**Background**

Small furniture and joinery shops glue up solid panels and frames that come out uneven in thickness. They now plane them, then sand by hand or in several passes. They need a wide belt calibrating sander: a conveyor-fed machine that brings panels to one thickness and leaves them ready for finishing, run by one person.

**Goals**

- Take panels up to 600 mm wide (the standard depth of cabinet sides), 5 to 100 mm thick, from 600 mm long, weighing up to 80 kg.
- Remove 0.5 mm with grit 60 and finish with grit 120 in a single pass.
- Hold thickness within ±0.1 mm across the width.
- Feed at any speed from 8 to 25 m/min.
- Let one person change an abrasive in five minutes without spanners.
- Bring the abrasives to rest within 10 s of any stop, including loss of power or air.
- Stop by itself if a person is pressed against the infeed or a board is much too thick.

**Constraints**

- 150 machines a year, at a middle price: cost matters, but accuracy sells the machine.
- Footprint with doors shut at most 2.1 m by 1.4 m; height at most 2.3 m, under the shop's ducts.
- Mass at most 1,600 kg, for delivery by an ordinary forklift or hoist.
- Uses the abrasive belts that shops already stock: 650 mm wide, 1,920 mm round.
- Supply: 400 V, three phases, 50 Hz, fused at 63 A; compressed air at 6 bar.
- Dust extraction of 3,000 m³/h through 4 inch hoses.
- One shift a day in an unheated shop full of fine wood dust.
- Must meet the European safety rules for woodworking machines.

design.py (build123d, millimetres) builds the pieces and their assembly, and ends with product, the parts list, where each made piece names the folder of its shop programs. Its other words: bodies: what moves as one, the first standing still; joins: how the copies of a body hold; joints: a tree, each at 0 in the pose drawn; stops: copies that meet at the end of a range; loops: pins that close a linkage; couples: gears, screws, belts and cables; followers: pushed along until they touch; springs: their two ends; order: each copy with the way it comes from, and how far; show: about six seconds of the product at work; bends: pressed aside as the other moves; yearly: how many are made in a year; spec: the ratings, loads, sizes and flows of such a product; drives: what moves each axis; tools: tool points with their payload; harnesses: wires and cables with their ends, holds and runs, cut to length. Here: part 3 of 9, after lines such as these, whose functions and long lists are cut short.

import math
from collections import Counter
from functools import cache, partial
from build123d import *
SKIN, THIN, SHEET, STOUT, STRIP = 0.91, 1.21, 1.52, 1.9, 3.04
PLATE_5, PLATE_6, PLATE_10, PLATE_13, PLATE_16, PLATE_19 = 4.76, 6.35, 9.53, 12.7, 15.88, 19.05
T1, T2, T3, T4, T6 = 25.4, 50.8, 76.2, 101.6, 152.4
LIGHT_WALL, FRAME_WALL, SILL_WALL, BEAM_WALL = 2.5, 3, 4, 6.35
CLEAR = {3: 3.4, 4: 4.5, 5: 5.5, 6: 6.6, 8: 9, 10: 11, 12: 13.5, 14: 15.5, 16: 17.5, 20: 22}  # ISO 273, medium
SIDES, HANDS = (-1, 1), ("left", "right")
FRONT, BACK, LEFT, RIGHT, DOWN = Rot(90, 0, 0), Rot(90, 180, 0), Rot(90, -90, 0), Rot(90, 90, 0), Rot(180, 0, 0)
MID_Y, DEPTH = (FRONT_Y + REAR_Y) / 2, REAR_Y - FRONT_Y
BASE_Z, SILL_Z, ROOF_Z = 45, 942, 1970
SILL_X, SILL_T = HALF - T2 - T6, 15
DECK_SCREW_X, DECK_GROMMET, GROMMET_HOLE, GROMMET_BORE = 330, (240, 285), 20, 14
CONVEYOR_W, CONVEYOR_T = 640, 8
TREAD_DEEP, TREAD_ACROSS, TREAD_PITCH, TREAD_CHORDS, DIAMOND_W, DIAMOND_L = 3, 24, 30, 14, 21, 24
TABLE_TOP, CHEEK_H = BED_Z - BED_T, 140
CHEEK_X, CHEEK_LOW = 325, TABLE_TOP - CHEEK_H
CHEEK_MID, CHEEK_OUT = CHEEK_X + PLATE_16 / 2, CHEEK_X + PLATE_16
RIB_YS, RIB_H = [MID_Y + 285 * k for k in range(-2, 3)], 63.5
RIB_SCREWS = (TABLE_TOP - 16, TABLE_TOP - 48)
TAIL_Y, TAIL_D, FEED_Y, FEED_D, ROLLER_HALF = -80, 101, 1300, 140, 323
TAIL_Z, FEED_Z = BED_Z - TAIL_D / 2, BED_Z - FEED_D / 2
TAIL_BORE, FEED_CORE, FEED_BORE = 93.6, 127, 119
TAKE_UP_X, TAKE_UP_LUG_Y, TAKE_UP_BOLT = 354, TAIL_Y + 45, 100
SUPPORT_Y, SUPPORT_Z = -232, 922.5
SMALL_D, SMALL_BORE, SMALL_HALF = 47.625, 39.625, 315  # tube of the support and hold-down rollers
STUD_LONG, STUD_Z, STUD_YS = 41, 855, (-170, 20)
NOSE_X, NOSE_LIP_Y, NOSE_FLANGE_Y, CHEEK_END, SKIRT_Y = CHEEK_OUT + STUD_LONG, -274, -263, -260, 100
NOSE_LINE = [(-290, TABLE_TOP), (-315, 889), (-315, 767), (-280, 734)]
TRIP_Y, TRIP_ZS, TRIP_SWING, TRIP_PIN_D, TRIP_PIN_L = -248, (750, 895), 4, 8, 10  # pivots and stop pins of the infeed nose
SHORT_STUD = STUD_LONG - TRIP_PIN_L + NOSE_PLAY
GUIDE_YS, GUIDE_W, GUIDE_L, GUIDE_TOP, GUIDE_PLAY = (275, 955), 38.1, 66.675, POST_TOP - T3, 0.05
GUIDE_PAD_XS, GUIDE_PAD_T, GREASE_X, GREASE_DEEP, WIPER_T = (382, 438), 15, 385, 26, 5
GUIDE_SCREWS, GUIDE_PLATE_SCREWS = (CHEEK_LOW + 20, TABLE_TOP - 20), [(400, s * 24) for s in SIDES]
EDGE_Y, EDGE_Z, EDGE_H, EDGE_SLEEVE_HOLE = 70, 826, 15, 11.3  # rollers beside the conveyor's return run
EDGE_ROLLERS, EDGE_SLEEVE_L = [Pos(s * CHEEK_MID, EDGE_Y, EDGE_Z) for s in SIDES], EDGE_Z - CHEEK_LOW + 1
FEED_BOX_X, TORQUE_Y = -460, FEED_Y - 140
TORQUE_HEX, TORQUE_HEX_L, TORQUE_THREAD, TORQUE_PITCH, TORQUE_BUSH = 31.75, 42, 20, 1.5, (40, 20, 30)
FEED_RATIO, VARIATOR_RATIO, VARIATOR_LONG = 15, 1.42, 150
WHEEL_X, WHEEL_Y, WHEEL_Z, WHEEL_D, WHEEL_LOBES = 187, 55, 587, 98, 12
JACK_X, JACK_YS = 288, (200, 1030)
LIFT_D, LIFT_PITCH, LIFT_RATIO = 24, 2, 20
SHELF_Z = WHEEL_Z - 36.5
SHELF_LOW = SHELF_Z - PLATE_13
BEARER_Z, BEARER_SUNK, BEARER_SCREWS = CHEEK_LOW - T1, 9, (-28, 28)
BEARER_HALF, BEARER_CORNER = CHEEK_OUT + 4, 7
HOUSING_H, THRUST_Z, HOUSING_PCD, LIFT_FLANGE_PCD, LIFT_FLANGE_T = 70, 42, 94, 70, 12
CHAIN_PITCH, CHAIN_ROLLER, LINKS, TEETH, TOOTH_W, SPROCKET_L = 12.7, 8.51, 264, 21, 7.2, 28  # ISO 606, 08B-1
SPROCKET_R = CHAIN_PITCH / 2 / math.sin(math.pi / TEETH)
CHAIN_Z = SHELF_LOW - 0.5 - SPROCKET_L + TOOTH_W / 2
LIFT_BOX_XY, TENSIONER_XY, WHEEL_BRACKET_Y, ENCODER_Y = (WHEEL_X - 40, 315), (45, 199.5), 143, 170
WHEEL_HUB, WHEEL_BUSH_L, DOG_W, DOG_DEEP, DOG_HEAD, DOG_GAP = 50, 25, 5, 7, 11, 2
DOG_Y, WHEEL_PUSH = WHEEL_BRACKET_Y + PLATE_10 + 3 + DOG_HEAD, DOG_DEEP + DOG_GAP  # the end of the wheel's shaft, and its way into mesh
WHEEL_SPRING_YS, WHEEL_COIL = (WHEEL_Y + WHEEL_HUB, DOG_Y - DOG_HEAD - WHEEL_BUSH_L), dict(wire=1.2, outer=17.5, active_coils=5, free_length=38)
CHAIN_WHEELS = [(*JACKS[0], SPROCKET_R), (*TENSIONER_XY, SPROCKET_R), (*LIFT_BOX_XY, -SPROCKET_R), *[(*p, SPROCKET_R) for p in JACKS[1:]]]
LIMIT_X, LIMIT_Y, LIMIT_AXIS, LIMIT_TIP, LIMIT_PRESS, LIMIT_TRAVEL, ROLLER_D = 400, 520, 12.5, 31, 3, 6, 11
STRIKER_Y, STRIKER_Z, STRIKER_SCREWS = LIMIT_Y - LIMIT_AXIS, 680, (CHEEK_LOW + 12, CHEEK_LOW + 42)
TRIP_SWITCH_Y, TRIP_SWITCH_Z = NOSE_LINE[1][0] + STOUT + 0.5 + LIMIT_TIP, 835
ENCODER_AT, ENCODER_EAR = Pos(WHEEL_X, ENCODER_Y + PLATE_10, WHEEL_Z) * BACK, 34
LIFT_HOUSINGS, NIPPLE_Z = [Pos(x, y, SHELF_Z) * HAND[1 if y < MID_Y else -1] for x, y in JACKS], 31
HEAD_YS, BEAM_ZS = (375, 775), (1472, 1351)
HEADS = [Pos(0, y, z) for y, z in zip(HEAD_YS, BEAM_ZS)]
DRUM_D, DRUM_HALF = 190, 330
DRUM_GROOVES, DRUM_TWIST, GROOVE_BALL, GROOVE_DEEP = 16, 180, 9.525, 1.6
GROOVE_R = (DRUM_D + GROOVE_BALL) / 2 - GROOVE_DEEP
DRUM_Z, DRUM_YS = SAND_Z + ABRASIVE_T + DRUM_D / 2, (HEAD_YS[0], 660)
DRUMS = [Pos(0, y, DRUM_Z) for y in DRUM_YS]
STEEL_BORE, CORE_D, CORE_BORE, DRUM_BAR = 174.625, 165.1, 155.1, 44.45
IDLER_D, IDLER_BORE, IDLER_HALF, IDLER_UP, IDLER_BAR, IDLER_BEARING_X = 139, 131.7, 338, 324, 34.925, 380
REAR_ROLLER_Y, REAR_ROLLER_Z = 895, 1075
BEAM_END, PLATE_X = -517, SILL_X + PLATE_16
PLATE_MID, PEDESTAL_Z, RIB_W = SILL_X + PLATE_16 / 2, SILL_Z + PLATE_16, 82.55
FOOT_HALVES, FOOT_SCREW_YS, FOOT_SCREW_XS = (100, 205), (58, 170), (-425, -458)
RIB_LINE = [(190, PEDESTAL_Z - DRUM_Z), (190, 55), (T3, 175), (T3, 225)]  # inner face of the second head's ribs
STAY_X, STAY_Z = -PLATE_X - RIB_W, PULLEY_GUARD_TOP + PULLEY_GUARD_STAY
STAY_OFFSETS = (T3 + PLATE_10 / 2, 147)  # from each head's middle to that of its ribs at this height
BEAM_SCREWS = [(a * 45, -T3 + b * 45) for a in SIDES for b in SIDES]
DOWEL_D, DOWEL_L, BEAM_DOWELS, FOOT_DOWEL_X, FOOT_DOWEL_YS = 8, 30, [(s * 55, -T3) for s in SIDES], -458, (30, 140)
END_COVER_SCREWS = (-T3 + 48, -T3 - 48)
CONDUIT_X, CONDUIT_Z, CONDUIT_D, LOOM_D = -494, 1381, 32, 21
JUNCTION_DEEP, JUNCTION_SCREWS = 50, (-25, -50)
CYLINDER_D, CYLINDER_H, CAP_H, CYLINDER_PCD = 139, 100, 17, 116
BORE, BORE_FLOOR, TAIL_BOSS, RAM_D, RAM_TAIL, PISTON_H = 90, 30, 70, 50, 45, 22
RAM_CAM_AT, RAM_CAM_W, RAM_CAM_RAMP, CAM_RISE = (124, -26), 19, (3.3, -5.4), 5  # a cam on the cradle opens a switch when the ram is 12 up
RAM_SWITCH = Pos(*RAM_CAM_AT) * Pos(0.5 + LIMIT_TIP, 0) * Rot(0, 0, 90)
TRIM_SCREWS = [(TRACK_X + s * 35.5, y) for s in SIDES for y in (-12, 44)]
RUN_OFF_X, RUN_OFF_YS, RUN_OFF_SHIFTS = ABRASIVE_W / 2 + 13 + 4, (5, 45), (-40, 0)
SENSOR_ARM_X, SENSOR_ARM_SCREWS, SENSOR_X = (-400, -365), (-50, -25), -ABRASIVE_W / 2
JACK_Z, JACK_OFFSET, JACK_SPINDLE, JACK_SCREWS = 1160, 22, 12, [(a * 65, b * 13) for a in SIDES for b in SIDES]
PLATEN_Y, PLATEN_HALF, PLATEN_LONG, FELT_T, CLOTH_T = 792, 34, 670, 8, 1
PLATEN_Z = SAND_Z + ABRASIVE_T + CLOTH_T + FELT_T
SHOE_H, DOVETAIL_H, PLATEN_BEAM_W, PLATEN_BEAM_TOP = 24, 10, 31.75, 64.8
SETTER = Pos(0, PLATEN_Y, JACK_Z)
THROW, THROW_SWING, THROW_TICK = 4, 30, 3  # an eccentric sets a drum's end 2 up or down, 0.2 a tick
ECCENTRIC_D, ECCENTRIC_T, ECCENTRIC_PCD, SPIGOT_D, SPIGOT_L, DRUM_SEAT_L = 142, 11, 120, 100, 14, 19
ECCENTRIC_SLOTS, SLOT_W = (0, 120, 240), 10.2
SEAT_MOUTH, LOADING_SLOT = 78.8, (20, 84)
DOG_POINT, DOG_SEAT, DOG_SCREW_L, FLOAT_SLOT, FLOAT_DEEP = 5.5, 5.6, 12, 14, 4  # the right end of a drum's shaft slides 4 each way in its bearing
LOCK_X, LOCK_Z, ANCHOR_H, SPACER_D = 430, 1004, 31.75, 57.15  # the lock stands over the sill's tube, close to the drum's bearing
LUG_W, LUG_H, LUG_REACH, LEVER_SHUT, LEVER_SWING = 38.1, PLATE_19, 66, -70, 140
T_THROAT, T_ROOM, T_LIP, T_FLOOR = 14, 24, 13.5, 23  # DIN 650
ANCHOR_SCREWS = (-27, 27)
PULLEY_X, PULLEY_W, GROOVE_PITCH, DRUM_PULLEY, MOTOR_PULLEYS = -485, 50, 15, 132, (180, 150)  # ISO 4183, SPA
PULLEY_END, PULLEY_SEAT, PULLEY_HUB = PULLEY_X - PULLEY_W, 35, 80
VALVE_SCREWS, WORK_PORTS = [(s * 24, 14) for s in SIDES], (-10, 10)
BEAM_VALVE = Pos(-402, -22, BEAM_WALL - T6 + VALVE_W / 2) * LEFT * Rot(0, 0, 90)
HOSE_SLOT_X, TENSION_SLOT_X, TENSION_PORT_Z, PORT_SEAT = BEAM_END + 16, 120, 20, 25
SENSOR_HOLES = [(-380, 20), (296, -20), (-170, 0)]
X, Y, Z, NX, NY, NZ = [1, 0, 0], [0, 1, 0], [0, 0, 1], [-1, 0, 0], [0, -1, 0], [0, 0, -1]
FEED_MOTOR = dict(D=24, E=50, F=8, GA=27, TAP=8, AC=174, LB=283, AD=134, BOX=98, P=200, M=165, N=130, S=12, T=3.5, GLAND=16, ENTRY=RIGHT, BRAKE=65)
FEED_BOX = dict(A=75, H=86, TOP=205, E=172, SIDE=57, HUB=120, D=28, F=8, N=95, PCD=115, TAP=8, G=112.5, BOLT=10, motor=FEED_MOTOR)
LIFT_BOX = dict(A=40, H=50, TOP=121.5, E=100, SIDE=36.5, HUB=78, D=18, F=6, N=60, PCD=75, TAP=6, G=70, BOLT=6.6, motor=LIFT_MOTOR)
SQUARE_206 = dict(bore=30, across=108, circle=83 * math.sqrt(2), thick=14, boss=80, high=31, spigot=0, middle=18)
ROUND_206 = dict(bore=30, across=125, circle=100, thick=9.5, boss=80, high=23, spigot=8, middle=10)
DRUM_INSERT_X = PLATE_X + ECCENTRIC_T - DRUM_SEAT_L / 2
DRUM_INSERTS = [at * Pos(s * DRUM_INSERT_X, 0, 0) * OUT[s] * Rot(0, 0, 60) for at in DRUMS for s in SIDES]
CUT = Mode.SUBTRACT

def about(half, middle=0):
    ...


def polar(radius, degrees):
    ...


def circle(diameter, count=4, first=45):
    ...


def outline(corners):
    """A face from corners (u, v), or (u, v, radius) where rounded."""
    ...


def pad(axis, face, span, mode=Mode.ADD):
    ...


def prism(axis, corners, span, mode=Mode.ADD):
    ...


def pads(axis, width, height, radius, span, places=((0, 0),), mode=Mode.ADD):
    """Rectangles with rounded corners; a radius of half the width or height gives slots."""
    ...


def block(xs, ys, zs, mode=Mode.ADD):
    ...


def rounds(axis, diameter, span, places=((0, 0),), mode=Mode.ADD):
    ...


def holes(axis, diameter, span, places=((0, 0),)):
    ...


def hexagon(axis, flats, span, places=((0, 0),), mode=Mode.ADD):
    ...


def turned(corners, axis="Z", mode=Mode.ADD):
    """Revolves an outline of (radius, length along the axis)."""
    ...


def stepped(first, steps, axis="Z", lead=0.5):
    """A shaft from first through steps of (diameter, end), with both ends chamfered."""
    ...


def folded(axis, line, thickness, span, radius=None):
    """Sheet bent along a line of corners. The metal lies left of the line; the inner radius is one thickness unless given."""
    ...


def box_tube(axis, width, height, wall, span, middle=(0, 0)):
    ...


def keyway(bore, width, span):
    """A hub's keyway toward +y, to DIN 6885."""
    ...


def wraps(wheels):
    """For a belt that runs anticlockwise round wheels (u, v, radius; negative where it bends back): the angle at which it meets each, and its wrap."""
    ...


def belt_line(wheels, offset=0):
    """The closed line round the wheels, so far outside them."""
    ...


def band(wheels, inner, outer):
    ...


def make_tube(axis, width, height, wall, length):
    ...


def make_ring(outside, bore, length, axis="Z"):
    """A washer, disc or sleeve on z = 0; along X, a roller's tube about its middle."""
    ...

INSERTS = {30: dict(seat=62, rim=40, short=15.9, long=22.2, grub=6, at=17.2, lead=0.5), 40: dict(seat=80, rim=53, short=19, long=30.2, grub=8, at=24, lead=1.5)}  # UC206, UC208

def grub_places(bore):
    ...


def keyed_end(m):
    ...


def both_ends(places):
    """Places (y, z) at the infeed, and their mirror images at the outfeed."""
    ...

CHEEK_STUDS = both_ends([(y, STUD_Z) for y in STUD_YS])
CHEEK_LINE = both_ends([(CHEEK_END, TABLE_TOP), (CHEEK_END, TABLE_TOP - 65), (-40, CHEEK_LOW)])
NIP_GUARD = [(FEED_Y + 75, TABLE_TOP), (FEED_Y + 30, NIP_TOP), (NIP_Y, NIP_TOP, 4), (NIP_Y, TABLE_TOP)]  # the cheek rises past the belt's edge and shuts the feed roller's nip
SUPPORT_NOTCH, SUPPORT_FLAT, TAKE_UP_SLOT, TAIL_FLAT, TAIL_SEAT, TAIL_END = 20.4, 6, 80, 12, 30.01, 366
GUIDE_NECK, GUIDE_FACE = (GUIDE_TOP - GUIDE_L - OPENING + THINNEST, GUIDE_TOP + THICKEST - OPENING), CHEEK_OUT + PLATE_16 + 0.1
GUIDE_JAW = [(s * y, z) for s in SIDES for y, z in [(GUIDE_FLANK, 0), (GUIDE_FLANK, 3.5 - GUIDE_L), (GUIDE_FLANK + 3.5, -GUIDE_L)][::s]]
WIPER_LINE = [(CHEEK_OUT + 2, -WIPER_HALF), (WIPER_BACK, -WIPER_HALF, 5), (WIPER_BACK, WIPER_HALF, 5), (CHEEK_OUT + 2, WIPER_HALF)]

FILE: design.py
def make_cheek():
    through = about(PLATE_16 / 2)
    with BuildPart() as part:
        prism("X", CHEEK_LINE + NIP_GUARD, through)
        pads("X", SUPPORT_NOTCH, 30, 0, through, both_ends([(SUPPORT_Y, SUPPORT_Z - SUPPORT_FLAT + 15)]), CUT)
        holes("Z", 8, (SUPPORT_Z - 26, SUPPORT_Z), [(0, y) for y, in both_ends([(SUPPORT_Y,)])])
        pads("X", TAKE_UP_SLOT, 2 * TAIL_FLAT + 0.2, 4, through, [(TAIL_Y, TAIL_Z)], CUT)  # take-up slot
        holes("X", 45, through, [(FEED_Y, FEED_Z)])
        holes("X", 10, through, [(FEED_Y + u, FEED_Z + v) for u, v in circle(SQUARE_206["circle"])])  # UCF206
        holes("X", TORQUE_THREAD, through, [(TORQUE_Y, FEED_Z)])
        holes("X", CLEAR[8], through, [(y, z) for y in RIB_YS for z in RIB_SCREWS])
        holes("X", 8, through, CHEEK_STUDS + [(y, z) for y in GUIDE_YS for z in GUIDE_SCREWS])
        holes("Z", 8, about(20, CHEEK_LOW), [(0, y + v) for y in JACK_YS for v in BEARER_SCREWS])
        pads("X", 34, EDGE_H + 0.2, 4, through, [(EDGE_Y, EDGE_Z + EDGE_H / 2 - 0.1)], CUT)
        holes("Z", EDGE_SLEEVE_HOLE, (CHEEK_LOW, EDGE_Z), [(0, EDGE_Y)])
        holes("Z", 8, (EDGE_Z, EDGE_Z + EDGE_H + 18), [(0, EDGE_Y)])
        holes("X", 6, through, [(STRIKER_Y, z) for z in STRIKER_SCREWS])
    return part.part


def make_take_up_lug():
    with BuildPart() as part:
        block(about(TAKE_UP_X - CHEEK_OUT), (0, PLATE_16), about(19.05))
    return part.part


def make_bearer():
    with BuildPart() as part:
        block(about(BEARER_HALF), about(T3 / 2), (0, T1))
        chamfer(part.edges().filter_by(Axis.Z), BEARER_CORNER)  # its corners pass the guide plates
        for diameter, deep in ((CLEAR[8], T1), (14, BEARER_SUNK)):
            holes("Z", diameter, (0, deep), [(s * CHEEK_MID, v) for s in SIDES for v in BEARER_SCREWS])
        holes("Z", 8, (0, T1), [(s * JACK_X + u, v) for s in SIDES for u, v in circle(LIFT_FLANGE_PCD)])
    return part.part


def make_guide_bar():
    """Its two heads meet the guide plate at the ends of the table's travel."""
    lower, upper = GUIDE_NECK
    with BuildPart() as part:
        block((0, PLATE_16), about(31.75), (lower - 12, upper + 15))
        pads("X", 30, upper - lower, 3.5, (0, PLATE_16), [(s * (GUIDE_W / 2 + 15), (upper + lower) / 2) for s in SIDES], CUT)
        holes("X", CLEAR[8], (0, PLATE_16), [(0, z) for z in GUIDE_SCREWS])
        holes("X", 15, (7, PLATE_16), [(0, z) for z in GUIDE_SCREWS])
    return part.part


def make_guide_plate():
    """It is set up to its bar and clamped on its pad. Wear is taken up by tapping the plates inward, and the front pair toward the rear pair."""
    with BuildPart() as part:
        block((CHEEK_OUT + 2, GUIDE_PAD_XS[1]), about(T3 / 2), (-GUIDE_L, 0))
        block((GUIDE_PAD_XS[0] - 5, GUIDE_PAD_XS[1]), about(T3 / 2), (-GUIDE_PAD_T, 0), CUT)
        prism("X", GUIDE_JAW, (CHEEK_OUT, GUIDE_FACE), CUT)
        prism("Z", WIPER_LINE, (-WIPER_T, 0), CUT)
        holes("Z", CLEAR[12], (-GUIDE_L, 0), GUIDE_PLATE_SCREWS)
        holes("X", 5, (GUIDE_FACE, GREASE_X + 4), [(0, GREASE_DEEP - 4 - GUIDE_L)])  # leads grease to the bar
        holes("Z", 5, (-GUIDE_L, GREASE_DEEP - GUIDE_L), [(GREASE_X, 0)])
        holes("Z", 6, (-GUIDE_L, 8 - GUIDE_L), [(GREASE_X, 0)])
    return part.part


def make_guide_wiper():
    with BuildPart() as part:
        prism("Z", WIPER_LINE, (-WIPER_T, 0))
        block((CHEEK_OUT, CHEEK_OUT + PLATE_16), about(GUIDE_W / 2), (-WIPER_T, 0), CUT)
    return part.part


CONVEYOR_WHEELS = [(TAIL_Y, TAIL_Z, TAIL_D / 2), (FEED_Y, FEED_Z, FEED_D / 2)]


def make_conveyor_belt():
    """Rows of diamonds stand on the carcass, each row half a pitch aside of the last; their tops are ground."""
    top, step = belt_line(CONVEYOR_WHEELS, CONVEYOR_T), CONVEYOR_W / TREAD_ACROSS
    rows, lugs = 2 * round(top.length / TREAD_PITCH), []
    floor = Wire.make_polygon([Vector(u, v) + polar(r + CONVEYOR_T - TREAD_DEEP, first + wrap * k / TREAD_CHORDS)  # on the rollers the grooves' floor runs in chords
                               for (u, v, r), (first, wrap) in zip(CONVEYOR_WHEELS, wraps(CONVEYOR_WHEELS)) for k in range(TREAD_CHORDS + 1)])
    tread = Solid.extrude(Plane.YZ.offset(-step) * Face(top, [floor]), (2 * step, 0, 0))
    diamond = Solid.extrude(outline([(DIAMOND_W / 2, 0), (0, DIAMOND_L / 2), (-DIAMOND_W / 2, 0), (0, -DIAMOND_L / 2)]), (0, 0, 3 * TREAD_DEEP))
    for row in range(rows):
        at, way = top.position_at(row / rows), top.tangent_at(row / rows)
        lug = (tread & Plane((0, at.X, at.Y), X, (0, way.Y, -way.X)) * Pos(0, 0, -2 * TREAD_DEEP) * diamond).solid()
        lugs += [place * lug for place in GridLocations(step, 0, TREAD_ACROSS - row % 2, 1)]
    with BuildPart() as carcass:
        pad("X", Face(floor, [belt_line(CONVEYOR_WHEELS)]), about(CONVEYOR_W / 2))
    return carcass.part.fuse(*lugs, glue=True)


def make_edge_roller_race():
    with BuildPart() as part:
        stepped(0, [(19, 2), (12, EDGE_H - 2), (19, EDGE_H)], lead=0.3)
        holes("Z", 8.05, (0, EDGE_H))
    return part.part


def make_edge_roller():
    with BuildPart() as part:
        turned([(9.6, 0.5), (12, 0.5), (12, EDGE_H - 0.5), (9.6, EDGE_H - 0.5), (9.6, EDGE_H - 2.1), (6.05, EDGE_H - 2.1), (6.05, 2.1), (9.6, 2.1)])
    return part.part


def make_edge_roller_sleeve():
    """Through this the screw clamps the roller's race to the top of its window."""
    return make_ring(11.112, 8.2, EDGE_SLEEVE_L)


def make_tail_tube():
    return make_ring(TAIL_D, TAIL_BORE, 2 * ROLLER_HALF, "X")


def make_tail_hub():
    with BuildPart() as part:
        turned([(31.5, 0), (TAIL_BORE / 2, 0), (TAIL_BORE / 2, 21), (27, 21), (27, 16), (30.99, 16), (30.99, 0.5)])  # N7 seat of a 6206
    return part.part


def make_tail_axle():
    with BuildPart() as part:
        stepped(-TAIL_END, [(TAIL_SEAT, 16 - ROLLER_HALF), (IDLER_BAR, ROLLER_HALF - 16), (TAIL_SEAT, TAIL_END)], "X", 1)  # k5 seats of two 6206
        pads("Y", 60, 10, 0, about(20), [(s * (CHEEK_X + 29.9), k * (TAIL_FLAT + 5)) for s in SIDES for k in SIDES], CUT)  # flats that ride in the cheeks
        holes("Y", 12, about(20), [(s * TAKE_UP_X, 0) for s in SIDES])
    return part.part


def make_feed_tube():
    return make_ring(FEED_CORE, FEED_BORE, 2 * ROLLER_HALF, "X")


def make_feed_cover():
    return make_ring(FEED_D, FEED_CORE, 2 * ROLLER_HALF, "X")


def make_feed_disc():
    return make_ring(FEED_BORE, IDLER_BAR, PLATE_10)


def make_feed_shaft():
    end = FEED_BOX_X - FEED_BOX["HUB"] / 2 + 2
    with BuildPart() as part:
        stepped(end, [(27.98, FEED_BOX_X + FEED_BOX["HUB"] / 2), (29.98, -CHEEK_OUT), (IDLER_BAR, CHEEK_OUT), (29.98, CHEEK_OUT + 40)], "X", 1)
        pads("Z", 80, 8, 4, (10, 20), [(FEED_BOX_X, 0)], CUT)  # DIN 6885
        holes("X", 10, (end, end + 24))
    return part.part


@cache
def make_support_roller():
    with BuildPart() as part:
        rounds("X", SMALL_D, about(SMALL_HALF))
        holes("X", SMALL_BORE, about(SMALL_HALF))
        for s in SIDES:
            holes("X", 41.98, about(12, s * SMALL_HALF))  # N7 seats of two 6004
    return part.part


def small_axle(half):
    stepped(-half, [(19.9, -SMALL_HALF - 1), (20.01, 12 - SMALL_HALF), (22.225, SMALL_HALF - 12), (20.01, SMALL_HALF + 1), (19.9, half)], "X")  # k5 seats of two 6004


def make_support_axle():
    with BuildPart() as part:
        small_axle(CHEEK_OUT)
        pads("Y", 30, 10, 0, about(20), [(s * (CHEEK_X + 14), k * (SUPPORT_FLAT + 5)) for s in SIDES for k in SIDES], CUT)
        holes("Z", CLEAR[8], about(20), [(s * CHEEK_MID, 0) for s in SIDES])
    return part.part


def make_nose():
    with BuildPart() as part:
        folded("X", [(NOSE_LIP_Y, TABLE_TOP), *NOSE_LINE, (NOSE_FLANGE_Y, NOSE_LINE[-1][1])], STOUT, about(NOSE_X))
    return part.part


NOSE_SIDE, SKIRT_LOW, SKIRT_FOLD = [(*p, 2 * STOUT) for p in NOSE_LINE], NOSE_LINE[-1][1], TABLE_TOP - 2 * STOUT - 1


def make_nose_end():
    """The infeed nose leans out by its weight. Pushed, it rocks on its lower pins and trips the stop."""
    (pivot, stop), back = TRIP_ZS, TRIP_Y + 16
    throw = (stop - pivot) * math.sin(math.radians(TRIP_SWING)) + 0.2
    with BuildPart() as part:
        prism("X", [(back, TABLE_TOP, 5), *NOSE_SIDE, (back, SKIRT_LOW, 5)], about(STOUT / 2))
        holes("X", TRIP_PIN_D + 0.3, about(STOUT), [(TRIP_Y, pivot)])
        pads("X", TRIP_PIN_D + throw, TRIP_PIN_D + 1, (TRIP_PIN_D + 1) / 2, about(STOUT), [(TRIP_Y - throw / 2, stop)], CUT)
    return part.part


def make_nose_tube():
    return make_tube("X", T1, T1, LIGHT_WALL, 2 * NOSE_X)


def skirt(s, stud, front):
    """A side cover of the table, with this front edge: its inner face on x = 0, its top folded in toward the cheek."""
    prism("X", [(SKIRT_Y, SKIRT_FOLD), *front, (SKIRT_Y, SKIRT_LOW, 5)], (0, s * STOUT))
    holes("X", CLEAR[8], about(STOUT), [(y, STUD_Z) for y in STUD_YS])
    folded("Y", [(s * STOUT, SKIRT_FOLD), (s * STOUT, TABLE_TOP), (s * (1 - stud), TABLE_TOP)][::s], STOUT, (CHEEK_END, SKIRT_Y))


def infeed_skirt(s):
    skirt(s, SHORT_STUD, [(CHEEK_END, SKIRT_FOLD), (CHEEK_END, SKIRT_LOW, 5)])
    holes("X", 6.2, about(STOUT), [(TRIP_Y, z) for z in TRIP_ZS])
    pads("X", 64, 58, 8, about(STOUT), [(TAIL_Y - 40, TAIL_Z)], CUT)  # a spanner reaches the take-up screw and its nut here


def outfeed_skirt(s):
    skirt(s, STUD_LONG, [(NOSE_FLANGE_Y, SKIRT_FOLD), (NOSE_FLANGE_Y, TABLE_TOP), *NOSE_SIDE])


def make_left_skirt():
    with BuildPart() as part:
        infeed_skirt(-1)
    return part.part


def make_right_skirt():
    with BuildPart() as part:
        infeed_skirt(1)
        pads("X", 2 * (CHEEK_END - TRIP_SWITCH_Y + 10), 44, 5, (0, STOUT), [(CHEEK_END, TRIP_SWITCH_Z)])
        pads("X", CLEAR[4] + 3, CLEAR[4], CLEAR[4] / 2, about(STOUT), [(TRIP_SWITCH_Y, TRIP_SWITCH_Z + s * 10) for s in SIDES], CUT)  # the EN 50047 switch is set 0.5 off the nose
    return part.part


def make_rear_skirt():
    with BuildPart() as part:
        outfeed_skirt(-1)
    return part.part


def make_drive_skirt():
    with BuildPart() as part:
        outfeed_skirt(1)
        pads("X", 36, 336, 18, about(STOUT), [(2 * MID_Y - FEED_Y, FEED_Z - 150)], CUT)  # drops over the feed shaft
        holes("X", 48, about(STOUT), [(2 * MID_Y - TORQUE_Y, FEED_Z)])
    return part.part


def make_skirt_stud(length=STUD_LONG):
    with BuildPart() as part:
        hexagon("Z", 15.875, (0, length))
        stepped(-12, [(8, -2.5), (6.2, 1)], lead=0.8)
        holes("Z", 8, (length - 17, length))
    return part.part


def make_short_stud():
    return make_skirt_stud(SHORT_STUD)


def make_nose_pin():  # ISO 7379
    with BuildPart() as part:
        stepped(-9.5, [(6, 0), (TRIP_PIN_D, TRIP_PIN_L), (13, TRIP_PIN_L + 5.5)])
        hexagon("Z", 4, (TRIP_PIN_L + 2.2, TRIP_PIN_L + 5.5), mode=CUT)
    return part.part


def make_torque_arm():
    eye = (TORQUE_Y - FEED_Y, 0)
    with BuildPart() as part:
        pad("Z", Face(belt_line([(0, 0, 70), (*eye, 32)])), (0, PLATE_6))
        holes("Z", FEED_BOX["N"] + 0.3, (0, PLATE_6))  # worm box 075
        holes("Z", CLEAR[8], (0, PLATE_6), circle(FEED_BOX["PCD"]))
        holes("Z", TORQUE_BUSH[0], (0, PLATE_6), [eye])
    return part.part


def make_torque_pin():
    """Drawn up to 200 N m with thread lock, its shoulder stays shut when the feed stalls."""
    with BuildPart() as part:
        hexagon("Z", TORQUE_HEX, (0, TORQUE_HEX_L))
        stepped(-15, [(TORQUE_THREAD, -3), (17.7, 1), (TORQUE_BUSH[1] - 0.05, 77)], lead=1.2)
    return part.part


def make_variator_case():  # IEC 90 B5 at both ends
    m, back = FEED_MOTOR, -VARIATOR_LONG
    with BuildPart() as part:
        stepped(back, [(m["P"], back + 12), (130, back + 32), (184, -50), (130, -12), (m["P"], 0), (m["N"] - 0.02, m["T"])])
        pads("X", 90, 64, 8, (60, 115), [(0, back / 2)])  # control box
        holes("Z", 10, (back, back + 12), circle(m["M"]))
        holes("Z", CLEAR[10], (-12, 0), circle(m["M"]))
        turned([(0, back), (m["N"] / 2, back), (m["N"] / 2, back + 4), (20.1, back + 4), (20.1, back + 54.9), (50.5, back + 54.9), (50.5, -59.9), (15.1, -59.9), (15.1, 5), (0, 5)], mode=CUT)
        holes("X", 12.1, (85, 115), [(0, back / 2)])
        holes("X", 18.2, (84.9, 91.1), [(0, back / 2)])
    return part.part


def make_variator_output():
    with BuildPart() as part:
        stepped(-79, [(100, -60), (30, 0)])
        keyed_end(FEED_MOTOR)
    return part.part


def make_variator_sun():
    with BuildPart() as part:
        stepped(5, [(40, 55), (100, 70.9)])
        holes("Z", FEED_MOTOR["D"], (0, 51))
        keyway(FEED_MOTOR["D"], FEED_MOTOR["F"], (0, 51))
    return part.part


def lobed(diameter, lobes, flute, span):
    """A hand grip with rounded edges and finger flutes."""
    turned([(0, span[0]), (diameter / 2, span[0], 0.05 * diameter), (diameter / 2, span[1], 0.05 * diameter), (0, span[1])])
    holes("Z", flute, span, circle(diameter + 0.62 * flute, lobes, 180 / lobes))


def make_variator_knob():
    with BuildPart() as part:
        lobed(80, 12, 18, (20, 40))
        stepped(-30, [(18, -24), (12, 0.1), (30, 21)])
    return part.part


# ---------------------------------------------------------------- Lift


def chain_run():
    """The middles of the chain's rollers, and for each sprocket the angle of a roller that lies in it."""
    arcs = [(Vector(u, v), first, wrap) for (u, v, _), (first, wrap) in zip(CHAIN_WHEELS, wraps(CHAIN_WHEELS))]
    runs = [(c + Vector(*polar(SPROCKET_R, first + wrap)), d + Vector(*polar(SPROCKET_R, then))) for (c, first, wrap), (d, then, _) in zip(arcs, arcs[1:] + arcs[:1])]
    tooth = 360 / TEETH
    step = sum((b - a).length for a, b in runs) / (LINKS - sum(abs(arc[2]) for arc in arcs) / tooth)
    rollers, angles, along = [], [], 0.5
    for (centre, first, wrap), (a, b) in zip(arcs, runs):
        angles.append(first + math.copysign(along * tooth, wrap))
        while along < abs(wrap) / tooth + (b - a).length / step:
            past = along - abs(wrap) / tooth
            rollers.append(centre + Vector(*polar(SPROCKET_R, first + math.copysign(along * tooth, wrap))) if past < 0 else a + (b - a).normalized() * past * step)
            along += 1
        along -= abs(wrap) / tooth + (b - a).length / step
    return rollers, angles


SPROCKETS = [Pos(u, v, CHAIN_Z) * Rot(0, 0, angle) for (u, v, _), angle in zip(CHAIN_WHEELS, chain_run()[1])]
NUT_SPROCKETS = [SPROCKETS[k] for k in (0, 3, 4, 5)]
TENSIONER_AT, PINION = SPROCKETS[1:3]
WHEEL_SHAFT_END = LIFT_BOX_XY[1] - LIFT_BOX["E"] / 2 - 2
BOOT_LONG = BEARER_Z - LIFT_FLANGE_T - SHELF_Z - HOUSING_H


def make_chain():
    with BuildPart() as part:
        rounds("Z", CHAIN_ROLLER, about(3.875), chain_run()[0])
        for s in SIDES:
            pad("Z", band(CHAIN_WHEELS, -5.9, 5.9), (s * 3.875, s * 7.25))  # the link plates as two bands
    return part.part


def teeth():
    seat = CHAIN_ROLLER / 2 + 0.06
    with BuildSketch(Plane.XY.offset(-TOOTH_W / 2)) as sketch:
        Circle(SPROCKET_R + 3.2)
        with PolarLocations(SPROCKET_R, TEETH):
            Circle(seat, mode=CUT)
            Polygon(polar(seat, -122), (6, -9.2), (6, 9.2), polar(seat, 122), align=None, mode=CUT)
    extrude(sketch.sketch, amount=TOOTH_W)


@cache
def make_sprocket(bore, key):
    with BuildPart() as part:
        teeth()
        stepped(0, [(60, SPROCKET_L - TOOTH_W / 2)])
        holes("Z", bore, about(SPROCKET_L))
        keyway(bore, key, about(SPROCKET_L))
    return part.part


def make_tensioner_sprocket():
    with BuildPart() as part:
        teeth()
        rounds("Z", 40, about(6))
        holes("Z", 24.1, about(6))
        holes("Z", 30.1, about(3.05))
    return part.part


def make_tensioner_race():
    with BuildPart() as part:
        stepped(-9, [(24, -3), (30, 3), (24, 9)])
        holes("Z", 16.2, about(9))
    return part.part


def make_tensioner_spacer():
    return make_ring(28.575, 16.5, SHELF_LOW - CHAIN_Z - 9)


def make_lift_housing():
    with BuildPart() as part:
        turned([(20, 0), (55, 0), (55, 13), (38, 13, 2), (38, HOUSING_H - 1), (37, HOUSING_H), (30.1, HOUSING_H), (30.1, THRUST_Z), (20, THRUST_Z)])  # seat of a 51108
        holes("Z", CLEAR[8], (0, 13), circle(HOUSING_PCD))
        holes("Y", 6, (-38, -18), [(0, NIPPLE_Z)])
        holes("Y", 10, (-38, -37), [(0, NIPPLE_Z)])
    return part.part


def make_grease_nipple():  # DIN 71412 A
    with BuildPart() as part:
        turned([(0, -5), (3, -5), (3, 3), (2.3, 5.5), (3.25, 7.5), (3.25, 8.5), (2, 10), (0, 10)])
        hexagon("Z", 7, (0, 3))
    return part.part


def make_thrust_seat():
    """The housing washer, with the caged balls as a ring on it."""
    with BuildPart() as part:
        turned([(21, 0), (30, 0), (30, 4), (28, 4), (28, 9), (22, 9), (22, 4), (21, 4)])
    return part.part


def make_lift_nut():
    low = CHAIN_Z - SHELF_Z - TOOTH_W / 2
    with BuildPart() as part:
        stepped(low - 6, [(39.92, low - 1.85), (37.5, low), (39.92, THRUST_Z + 8), (39.98, THRUST_Z + 13), (57, 67)])
        turned([(0, THRUST_Z + 6), (19.96, THRUST_Z + 6), (19.99, THRUST_Z + 8), (0, THRUST_Z + 8)])  # lead-in of the thrust bearing's seat
        holes("Z", LIFT_D, (25, 67))
        holes("Z", LIFT_D + 1, (low - 6, 25))
        holes("Y", 4, (0, 20), [(0, NIPPLE_Z)])  # leads grease from the journal to the thread
        pads("Y", 8, 20, 4, (16, 25), [(0, CHAIN_Z - SHELF_Z + 10)], CUT)
    return part.part

def make_lift_screw():
    with BuildPart() as part:
        stepped(-245, [(LIFT_D, -30), (21, -25), (T1, -LIFT_FLANGE_T), (20, -3)], lead=1.5)
    return part.part


def make_lift_flange():
    with BuildPart() as part:
        stepped(-LIFT_FLANGE_T, [(88, 0)])
        holes("Z", 20, (-LIFT_FLANGE_T, 0))
        holes("Z", CLEAR[8], (-LIFT_FLANGE_T, 0), circle(LIFT_FLANGE_PCD))
    return part.part


def make_boot():
    folds = [(27 if k % 2 else 17, 6 + (BOOT_LONG - 12) * k / 20) for k in range(21)]
    with BuildPart() as part:
        turned([(37, 0), (37, 2), (17, 2), *folds, (17, BOOT_LONG), (15, BOOT_LONG), *[(r - 2, z) for r, z in folds[::-1]], (15, 0)])
    return part.part


def make_pinion_shaft():
    """With its upper circlip off it drops out, and the worm box slides away under the deck."""
    low, top = -TOOTH_W / 2, WHEEL_Z + LIFT_BOX["HUB"] / 2 - CHAIN_Z
    with BuildPart() as part:
        stepped(low - 5, [(17.98, low - 1.3), (17, low), (17.98, top), (17, top + 1.3), (17.98, top + 5)])  # grooves for DIN 471 circlips
        pads("Y", 6, 90, 3, (5.5, 12), [(0, 45)], CUT)
    return part.part


def make_pinion_spacer():
    return make_ring(31.75, 24, WHEEL_Z - LIFT_BOX["HUB"] / 2 - SHELF_LOW + 0.4)


def make_wheel_shaft():
    """A spring keeps it out of mesh, so the handwheel stands still while the motor runs. Pushed in, its slot takes the clutch shaft's tongue."""
    with BuildPart() as part:
        stepped(WHEEL_Y + 10, [(13.94, DOG_Y - DOG_HEAD), (19.05, DOG_Y)])
        block(about(DOG_W / 2 + 0.5), about(10), (DOG_Y - DOG_DEEP, DOG_Y), CUT)
        block(about(7), (6, 8), about(8, WHEEL_Y + 38), CUT)
    return part.part


def make_clutch_shaft():
    """It is carried by the worm's tail alone, and turns the encoder."""
    tip = DOG_Y + DOG_GAP
    with BuildPart() as part:
        stepped(tip, [(13.98, WHEEL_SHAFT_END - 32), (T1, WHEEL_SHAFT_END)])
        holes("Z", 11, (WHEEL_SHAFT_END - 23, WHEEL_SHAFT_END))
        holes("Y", 6, (0, T1), [(0, WHEEL_SHAFT_END - 10)])
        pads("Z", 10, 20, 0, (tip, tip + DOG_DEEP + 1), [(s * (DOG_W / 2 + 5), 0) for s in SIDES], CUT)
    return part.part


def make_handwheel():
    with BuildPart() as part:
        lobed(WHEEL_D, WHEEL_LOBES, 24, (-26, 0))
        stepped(-WHEEL_HUB, [(36, -25)])
        holes("Z", 14, (-WHEEL_HUB, -10))
        holes("Y", 6, (0, 18), [(0, -38)])
    return part.part


def make_wheel_spring():
    return make_ring(WHEEL_COIL["outer"], WHEEL_COIL["outer"] - 2 * WHEEL_COIL["wire"], WHEEL_SPRING_YS[1] - WHEEL_SPRING_YS[0])


def make_striker():
    foot = STRIKER_Z - STRIP / 2
    with BuildPart() as part:
        folded("Y", [(0, STRIKER_SCREWS[1] + 10), (0, foot), (LIMIT_X + 12 - CHEEK_OUT, foot)], STRIP, about(10.5))
        pads("X", CLEAR[6], 12, CLEAR[6] / 2, (0, STRIP), [(0, z) for z in STRIKER_SCREWS], CUT)
    return part.part


def make_limit_switch():
    """The fixing holes lie on y = 0; the plunger points to +y, the gland to -y."""
    axis = [(0, LIMIT_AXIS)]
    with BuildPart() as part:
        pads("Z", 31, 58, 2, (0, 30), [(0, -23)])
        pads("Y", 22, 22, 3, (0, 13), axis)
        rounds("Y", 20, (-68, 0), axis)
        holes("Y", 8.1, (0, 13), axis)
        holes("Y", 11.2, (5 - LIMIT_TRAVEL, 8), axis)
        holes("Z", 4.3, (0, 30), [(s * 10, 0) for s in SIDES])
    return part.part


def make_limit_plunger():
    with BuildPart() as part:
        stepped(5, [(11, 8), (8, LIMIT_TIP - ROLLER_D / 2)], lead=1)
        rounds("Y", ROLLER_D, about(2), [(0, LIMIT_TIP - ROLLER_D / 2)])
    return part.part


def make_encoder_case():
    with BuildPart() as part:
        pads("Z", 2 * ENCODER_EAR + 10, 30, 4, (0, 0.8))  # spring tether
        stepped(0, [(30, 3), (58, 38)], lead=1)
        turned([(0, 0), (12.1, 0), (12.1, 14.9), (15.1, 14.9), (15.1, 25.1), (12.1, 25.1), (12.1, 38), (0, 38)], mode=CUT)
        holes("Z", CLEAR[4], (0, 1), [(s * ENCODER_EAR, 0) for s in SIDES])
    return part.part


def make_encoder_hub():
    with BuildPart() as part:
        stepped(2, [(24, 15), (30, 25), (24, 47)])
        holes("Z", 14, (0, 47))
        holes("Y", 4, (0, 12), [(0, 42.5)])
    return part.part


# ---------------------------------------------------------------- Heads: beams, pedestals and locks


def make_beam():
    top = (-BEAM_WALL, 0)
    with BuildPart() as part:
        box_tube("X", T6, T6, BEAM_WALL, (BEAM_END, SILL_X), (0, -T3))
        holes("Z", TAIL_BOSS + 0.1, top)
        holes("Z", 8, top, circle(CYLINDER_PCD) + TRIM_SCREWS)
        holes("Z", 6, top, [(sum(SENSOR_ARM_X) / 2, y) for y in SENSOR_ARM_SCREWS])
        holes("Z", 4, top, [(s * RUN_OFF_X, y) for s in SIDES for y in (RUN_OFF_YS[0] + RUN_OFF_SHIFTS[0], *RUN_OFF_YS)])
        pads("Z", 16, 36, 8, top, [(HOSE_SLOT_X, 0)], CUT)
        pads("Z", 36, 16, 8, top, [(TENSION_SLOT_X, 0)], CUT)
        pads("Z", 44, 20, 10, top, [(RAM_CAM_AT[0] - 7, RAM_CAM_AT[1])], CUT)  # the ram's cam dips through here
        holes("Z", 4, top, [tuple((RAM_SWITCH * Pos(s * 10, 0)).position)[:2] for s in SIDES])  # EN 50047 switch
        holes("Z", GROMMET_HOLE, top, SENSOR_HOLES)
        holes("Z", 4, (-T6, -T3), [tuple((BEAM_VALVE * Pos(0, *p)).position)[:2] for p in VALVE_SCREWS])
        holes("Y", CONDUIT_D - 3, about(T3), [(CONDUIT_X, CONDUIT_Z - BEAM_ZS[0])])
        holes("Y", 5, (-T3, 0), [(CONDUIT_X, z) for z in JUNCTION_SCREWS])
    return part.part


def make_beam_plug():
    with BuildPart() as part:
        pads("X", T6 - 2 * BEAM_WALL, T6 - 2 * BEAM_WALL, 10, (-PLATE_16, 0), [(0, -T3)])
        holes("X", 12, (-PLATE_16, 0), BEAM_SCREWS)
        holes("X", DOWEL_D, (-PLATE_16, 0), BEAM_DOWELS)
        holes("X", 80, (-PLATE_16, 0), [(0, -T3)])
    return part.part


def make_cover_tab():
    with BuildPart() as part:
        block((0, PLATE_6), about(T1 / 2), (T3 / 2, T3 - BEAM_WALL))
        holes("X", 6, (0, PLATE_6), [(0, T3 + END_COVER_SCREWS[0])])
    return part.part


def make_beam_cover():
    with BuildPart() as part:
        pads("X", T6, T6, 2 * BEAM_WALL, (-STRIP, 0), [(0, -T3)])
        holes("X", CLEAR[6], (-STRIP, 0), [(0, z) for z in END_COVER_SCREWS])
    return part.part


def make_head_foot(k):
    with BuildPart() as part:
        block((-SILL_X - T4, -SILL_X), about(FOOT_HALVES[k]), (0, PLATE_16))
        holes("Z", CLEAR[12], (0, PLATE_16), [(x, s * FOOT_SCREW_YS[k]) for x in FOOT_SCREW_XS for s in SIDES])
        holes("Z", DOWEL_D, (0, PLATE_16), [(FOOT_DOWEL_X, s * FOOT_DOWEL_YS[k]) for s in SIDES])
    return part.part


def make_first_foot():
    return make_head_foot(0)


def make_second_foot():
    return make_head_foot(1)


THROUGH = about(PLATE_16 / 2)
SECOND_ROLLERS = [(DRUM_YS[1] - HEAD_YS[1], 0, DRUM_Z - LOCK_Z), (REAR_ROLLER_Y - HEAD_YS[1], REAR_ROLLER_Z - DRUM_Z, IDLER_D / 2 - 2.5)]


ECCENTRIC_SCREWS = [polar(ECCENTRIC_PCD / 2, angle) for angle in ECCENTRIC_SLOTS]


def eccentric_seat(y):
    """For the drum at y: the spigot's bore, the clamp screws, and the mark that the ticks are read by."""
    holes("X", SPIGOT_D, THROUGH, [(y + THROW, 0)])
    holes("X", 10, THROUGH, [(y + THROW + u, v) for u, v in ECCENTRIC_SCREWS])
    holes("X", 3, THROUGH, [(y + THROW - ECCENTRIC_D / 2 - 3, 0)])


def first_windows():
    eccentric_seat(0)
    pads("X", 100, 110, 15, THROUGH, [(0, 150)], CUT)


def second_windows():
    """Seats of the eccentric and the flange unit, and the slot that guides the platen under its jack."""
    (drum, *_), (y, z, _) = SECOND_ROLLERS
    eccentric_seat(drum)
    holes("X", ROUND_206["boss"], THROUGH, [(y, z)])
    holes("X", 10, THROUGH, [(y + u, z + v) for u, v in circle(ROUND_206["circle"])])
    y, jack, top, guide = PLATEN_Y - HEAD_YS[1], JACK_Z - DRUM_Z, PLATEN_Z + PLATEN_BEAM_TOP - DRUM_Z - 4, PLATEN_BEAM_W / 2 + 0.05
    slot = [(guide, top - 72, 4), (guide, top), (22, top, 4), (22, jack - 26), (46, jack - 26, 4), (46, jack + 26, 4), (-26, jack + 26, 4), (-26, top, 4), (-guide, top), (-guide, top - 72, 4)]
    prism("X", [(y + u, *rest) for u, *rest in slot], THROUGH, CUT)
    holes("X", 6, THROUGH, [(y + u, jack + v) for u, v in JACK_SCREWS])


def make_first_pedestal():
    low, top = PEDESTAL_Z - DRUM_Z, BEAM_ZS[0] - T6 - DRUM_Z
    with BuildPart() as part:
        block(THROUGH, about(92), (low, top))
        first_windows()
    return part.part


def make_second_pedestal():
    half = [*[(y + 14, z + 4 * (k > 0)) for k, (y, z) in enumerate(RIB_LINE)], (T3, RIB_LINE[-1][1] + 4), (T3, BEAM_ZS[1] - T6 - DRUM_Z)]
    with BuildPart() as part:
        prism("X", half + [(-y, z) for y, z in half[::-1]], THROUGH)
        second_windows()
    return part.part


def make_first_rib():
    with BuildPart() as part:
        block(about(RIB_W / 2), (T3, T3 + PLATE_10), (0, BEAM_ZS[0] - T6 + 40 - PEDESTAL_Z))
        holes("X", 5, about(16, RIB_W / 2), [(STAY_OFFSETS[0], STAY_Z - PEDESTAL_Z)])
    return part.part


def make_second_rib():
    with BuildPart() as part:
        folded("X", RIB_LINE[::-1], PLATE_10, about(RIB_W / 2), 14)
        holes("X", 5, about(16, RIB_W / 2), [(STAY_OFFSETS[1], STAY_Z - DRUM_Z)])
    return part.part


def end_plate(k, rollers):
    """Its outline lies just inside the abrasive, which is slid on over it."""
    top = BEAM_ZS[k] - DRUM_Z
    pad("X", Face(belt_line([*rollers, (T3 - 12, top - 12, 12), (12 - T3, top - 12, 12)])), THROUGH)
    holes("X", CLEAR[12], THROUGH, [(y, top + z) for y, z in BEAM_SCREWS])
    holes("X", DOWEL_D, THROUGH, [(y, top + z) for y, z in BEAM_DOWELS])
    holes("X", 46, THROUGH, [(0, top - T3)])  # for the tension valve
    block(THROUGH, about(LUG_W / 2 + 0.2, rollers[0][0]), about(LUG_H, LOCK_Z - DRUM_Z), CUT)  # takes the lock lug
    holes("X", 4, THROUGH, [(0, top - T3 + s * 37) for s in SIDES])


def make_first_end_plate():
    with BuildPart() as part:
        end_plate(0, [(0, 0, DRUM_Z - LOCK_Z)])
        first_windows()
    return part.part


def make_second_end_plate():
    with BuildPart() as part:
        end_plate(1, SECOND_ROLLERS)
        second_windows()
        pads("X", 2 * PLATEN_HALF + 12, 60, 4, THROUGH, [(PLATEN_Y + 4 - HEAD_YS[1], PLATEN_Z + SHOE_H - 27 - DRUM_Z)], CUT)  # the shoe pulls out here
    return part.part


def make_lock_lug():
    """It passes through the end plate and is welded on both faces. The lever's screw slides into its fork."""
    with BuildPart() as part:
        block((-LUG_REACH, SPACER_D / 2), about(LUG_W / 2), (0, LUG_H))
        pads("Z", 2 * SPACER_D + CLEAR[12], CLEAR[12], CLEAR[12] / 2, (0, LUG_H), [(SPACER_D, 0)], CUT)
    return part.part


def make_lock_anchor():
    through, screws = about(SPACER_D / 2), [(0, v) for v in ANCHOR_SCREWS]
    with BuildPart() as part:
        block(through, about(T3 / 2), (0, ANCHOR_H))
        block(through, about(T_THROAT / 2), (ANCHOR_H - T_LIP, ANCHOR_H), CUT)  # T-slot 14
        block(through, about(T_ROOM / 2), (ANCHOR_H - T_FLOOR, ANCHOR_H - T_LIP), CUT)
        holes("Z", CLEAR[8], (0, ANCHOR_H), screws)
        holes("Z", 15, (ANCHOR_H - T_LIP, ANCHOR_H), screws)
    return part.part


def make_t_nut():  # DIN 508, M12 x 14; its shoulders lie on z = 0
    with BuildPart() as part:
        block(about(11), about(11), (-8, 0))
        block(about(11), about(6.8), (0, 8))
        holes("Z", 12, about(8))
    return part.part


def make_lock_spacer():
    """Faced to the gap under its own head as that hangs free, so it slips in; the eccentrics then set the drum level."""
    high = LOCK_Z - SILL_Z - ANCHOR_H
    with BuildPart() as part:
        stepped(0, [(SPACER_D, high)], lead=1)
        holes("Z", CLEAR[12], (0, high))
    return part.part


def make_lock_lever():
    with BuildPart() as part:
        stepped(-70, [(12, 0), (21, 9), (26, 34)], lead=1)
        prism("Y", [(5, 20), (92, 42, 3), (90, 50, 3), (5, 33)], about(6))
    return part.part


def make_conduit(length):
    """Its plain ends stand 6 into the walls at each end."""
    count, crest, root = round(length / 4.5), CONDUIT_D / 2, CONDUIT_D / 2 - 1.5
    ribs = [(r, (k + f) * length / (count - 0.4)) for k in range(count) for r, f in ((root, 0), (crest, 0), (crest, 0.6), (root, 0.6))]
    with BuildPart() as part:
        turned([(root - 1, -6), (root, -6), *ribs, (root, length + 6), (root - 1, length + 6)])
    return part.part


def make_junction_box():
    low, high = CONDUIT_Z - BEAM_ZS[0], CONDUIT_Z - BEAM_ZS[1]
    with BuildPart() as part:
        pads("Y", 46, 170, 6, (-JUNCTION_DEEP, 0), [(0, (low + high) / 2)])
        pads("Y", 41, 165, 4, (2.5 - JUNCTION_DEEP, -2.5), [(0, (low + high) / 2)], CUT)
        rounds("Y", 9, (-JUNCTION_DEEP, 0), [(0, z) for z in JUNCTION_SCREWS])
        holes("Y", CLEAR[5], (-JUNCTION_DEEP, 0), [(0, z) for z in JUNCTION_SCREWS])
        holes("Y", CONDUIT_D - 3, (-5, 0), [(0, low)])
        holes("Y", CONDUIT_D - 3, about(5, -JUNCTION_DEEP), [(0, high)])
    return part.part


# ---------------------------------------------------------------- Drums, rollers and platen

IDLERS = [h * Pos(0, 0, IDLER_UP) for h in HEADS] + [Pos(0, REAR_ROLLER_Y, REAR_ROLLER_Z)]
SET_HEX, DIAL_X, DIAL_BORE, SHOE_FLAT = 9.525, 430, 8, 10
JACK_COLLAR_D, JACK_COLLAR_H, COUNTER_PIN = 24, 10, 18
COUNTER = SETTER * Pos(PLATE_X + 10, JACK_OFFSET, 0) * RIGHT
ECCENTRIC_TICKS = [polar(ECCENTRIC_D / 2, 180 + a) for a in range(-THROW_SWING, THROW_SWING + 1, THROW_TICK)]
SLOT_SWING = THROW_SWING - math.degrees((SLOT_W - 10) / ECCENTRIC_PCD)
DIAL_D, DIAL_RIM, DIAL_GRIP, DIAL_FLUTE = 50, 3, (20, 34), 12.7
DIAL_TICKS, DIAL_FLUTES = circle(DIAL_D, 20, 0), circle(52, 8, 22.5)
CENTRE_HOLE = [(0, 0), (5, 0), (2, 5), (2, 9), (0, 10)]  # DIN 332 A
FLOAT_X = DRUM_INSERT_X + INSERTS[40]["at"]
DOG_PLACES = ((0, 0, 0), (0, 1, 0), (1, 0, 0.5))  # which bearing, which of its holes, and how far the screw stands out
DOG_SCREWS = [DRUM_INSERTS[2 * k + end] * grub_places(40)[hole] * Pos(0, 0, out) for k in range(2) for end, hole, out in DOG_PLACES]


def make_drum_shaft():
    with BuildPart() as part:
        stepped(PULLEY_END + 1, [(PULLEY_SEAT - 0.02, PULLEY_X), (39.98, -350), (DRUM_BAR, 350), (39.98, 430)], "X", 1.5)
        pads("Z", 40, 10, 5, (PULLEY_SEAT / 2 - 5, 25), [(PULLEY_X - PULLEY_W / 2, 0)], CUT)  # DIN 6885
        pads("Z", FLOAT_SLOT, DOG_SEAT, DOG_SEAT / 2, (20 - FLOAT_DEEP, 25), [(FLOAT_X, 0)], CUT)  # for the dog point that turns the free bearing's ring
        with Locations(*[DRUMS[0].inverse() * at * Pos(0, 0, -DOG_SCREW_L) for at in DOG_SCREWS[:2]]):  # and for the two that locate the shaft
            Cylinder(DOG_SEAT / 2, DOG_SCREW_L, align=(Align.CENTER, Align.CENTER, Align.MIN), mode=CUT)
            Cone(0, DOG_SEAT / 2, 0.3 * DOG_SEAT, align=(Align.CENTER, Align.CENTER, Align.MAX), mode=CUT)
        holes("X", 12, (PULLEY_END, PULLEY_END + 30))
    return part.part


def make_grooved_shell(bore):
    """A drum's shell with helical grooves, which cool the belt and clear the dust.

    Journals and shell are turned in one setting on the welded, relieved drum; it is then grooved, and balanced to G2.5 by slugs on its discs.
    """
    with BuildSketch(Plane.YZ.offset(-DRUM_HALF)) as section:
        Circle(DRUM_D / 2)
        with PolarLocations(GROOVE_R, DRUM_GROOVES):
            Ellipse(GROOVE_BALL / 2, GROOVE_BALL / 2 * math.hypot(1, GROOVE_R * math.radians(DRUM_TWIST) / 2 / DRUM_HALF), mode=CUT)
    with BuildPart() as part:
        add(Solid.extrude_linear_with_rotation(section.sketch.face(), (-DRUM_HALF, 0, 0), (2 * DRUM_HALF, 0, 0), DRUM_TWIST))
        holes("X", bore, about(DRUM_HALF))
    return part.part


def make_steel_drum():
    return make_grooved_shell(STEEL_BORE)


def make_steel_drum_disc():
    return make_ring(STEEL_BORE, DRUM_BAR, PLATE_10)


def make_drum_core():
    return make_ring(CORE_D, CORE_BORE, 2 * DRUM_HALF, "X")


def make_drum_core_disc():
    return make_ring(CORE_BORE, DRUM_BAR, PLATE_10)


def make_drum_cover():
    return make_grooved_shell(CORE_D)


def make_eccentric():
    """A drum bearing's housing. A pin spanner turns it in the side plate, and three bolts clamp it.
    The insert goes edgewise through the loading slots and is swung into the spherical seat, where it aligns itself with the shaft.
    """
    seat = ECCENTRIC_T - DRUM_SEAT_L / 2
    with BuildPart() as part:
        stepped(-SPIGOT_L, [(SPIGOT_D - 0.05, 0), (ECCENTRIC_D, ECCENTRIC_T)])
        with Locations((-THROW, 0, seat)):
            Sphere(INSERTS[40]["seat"] / 2 + 0.01, mode=CUT)  # H7 seat of a UC208
        holes("Z", SEAT_MOUTH, (-SPIGOT_L, ECCENTRIC_T), [(-THROW, 0)])
        pads("Z", *LOADING_SLOT, 4.2, (seat, ECCENTRIC_T), [(-THROW, 0)], CUT)
        with BuildSketch() as slots:
            for middle in ECCENTRIC_SLOTS:
                SlotArc(Edge.make_circle(ECCENTRIC_PCD / 2, start_angle=middle - SLOT_SWING, end_angle=middle + SLOT_SWING), SLOT_W)
        extrude(slots.sketch, amount=ECCENTRIC_T, dir=Z, mode=CUT)
        holes("Z", 8, (0, ECCENTRIC_T), circle(ECCENTRIC_PCD, 3, 60))
        holes("Z", 1.2, (ECCENTRIC_T - 2, ECCENTRIC_T), ECCENTRIC_TICKS)
    return part.part


def make_dog_screw():  # ISO 4028, M8 x 12
    """Two are tight in the drive side's bearing, in holes of the shaft. The free bearing has one, which stops short of its slot's floor."""
    with BuildPart() as part:
        stepped(-DOG_SCREW_L, [(DOG_POINT, FLOAT_DEEP - DOG_SCREW_L), (8, 0)])
        hexagon("Z", 4, (-3.2, 0), mode=CUT)
    return part.part


def make_idler_tube():
    return make_ring(IDLER_D, IDLER_BORE, 2 * IDLER_HALF, "X")


def make_idler_disc():
    return make_ring(IDLER_BORE, IDLER_BAR, PLATE_10)


def make_roller_shaft(half):
    with BuildPart() as part:
        stepped(-half, [(29.98, -350), (IDLER_BAR, 350), (29.98, half)], "X", 1.5)
        for s in SIDES:
            turned([(r, s * (half - z)) for r, z in CENTRE_HOLE], "X", CUT)
    return part.part


def make_idler_shaft():
    return make_roller_shaft(IDLER_BEARING_X + 24)
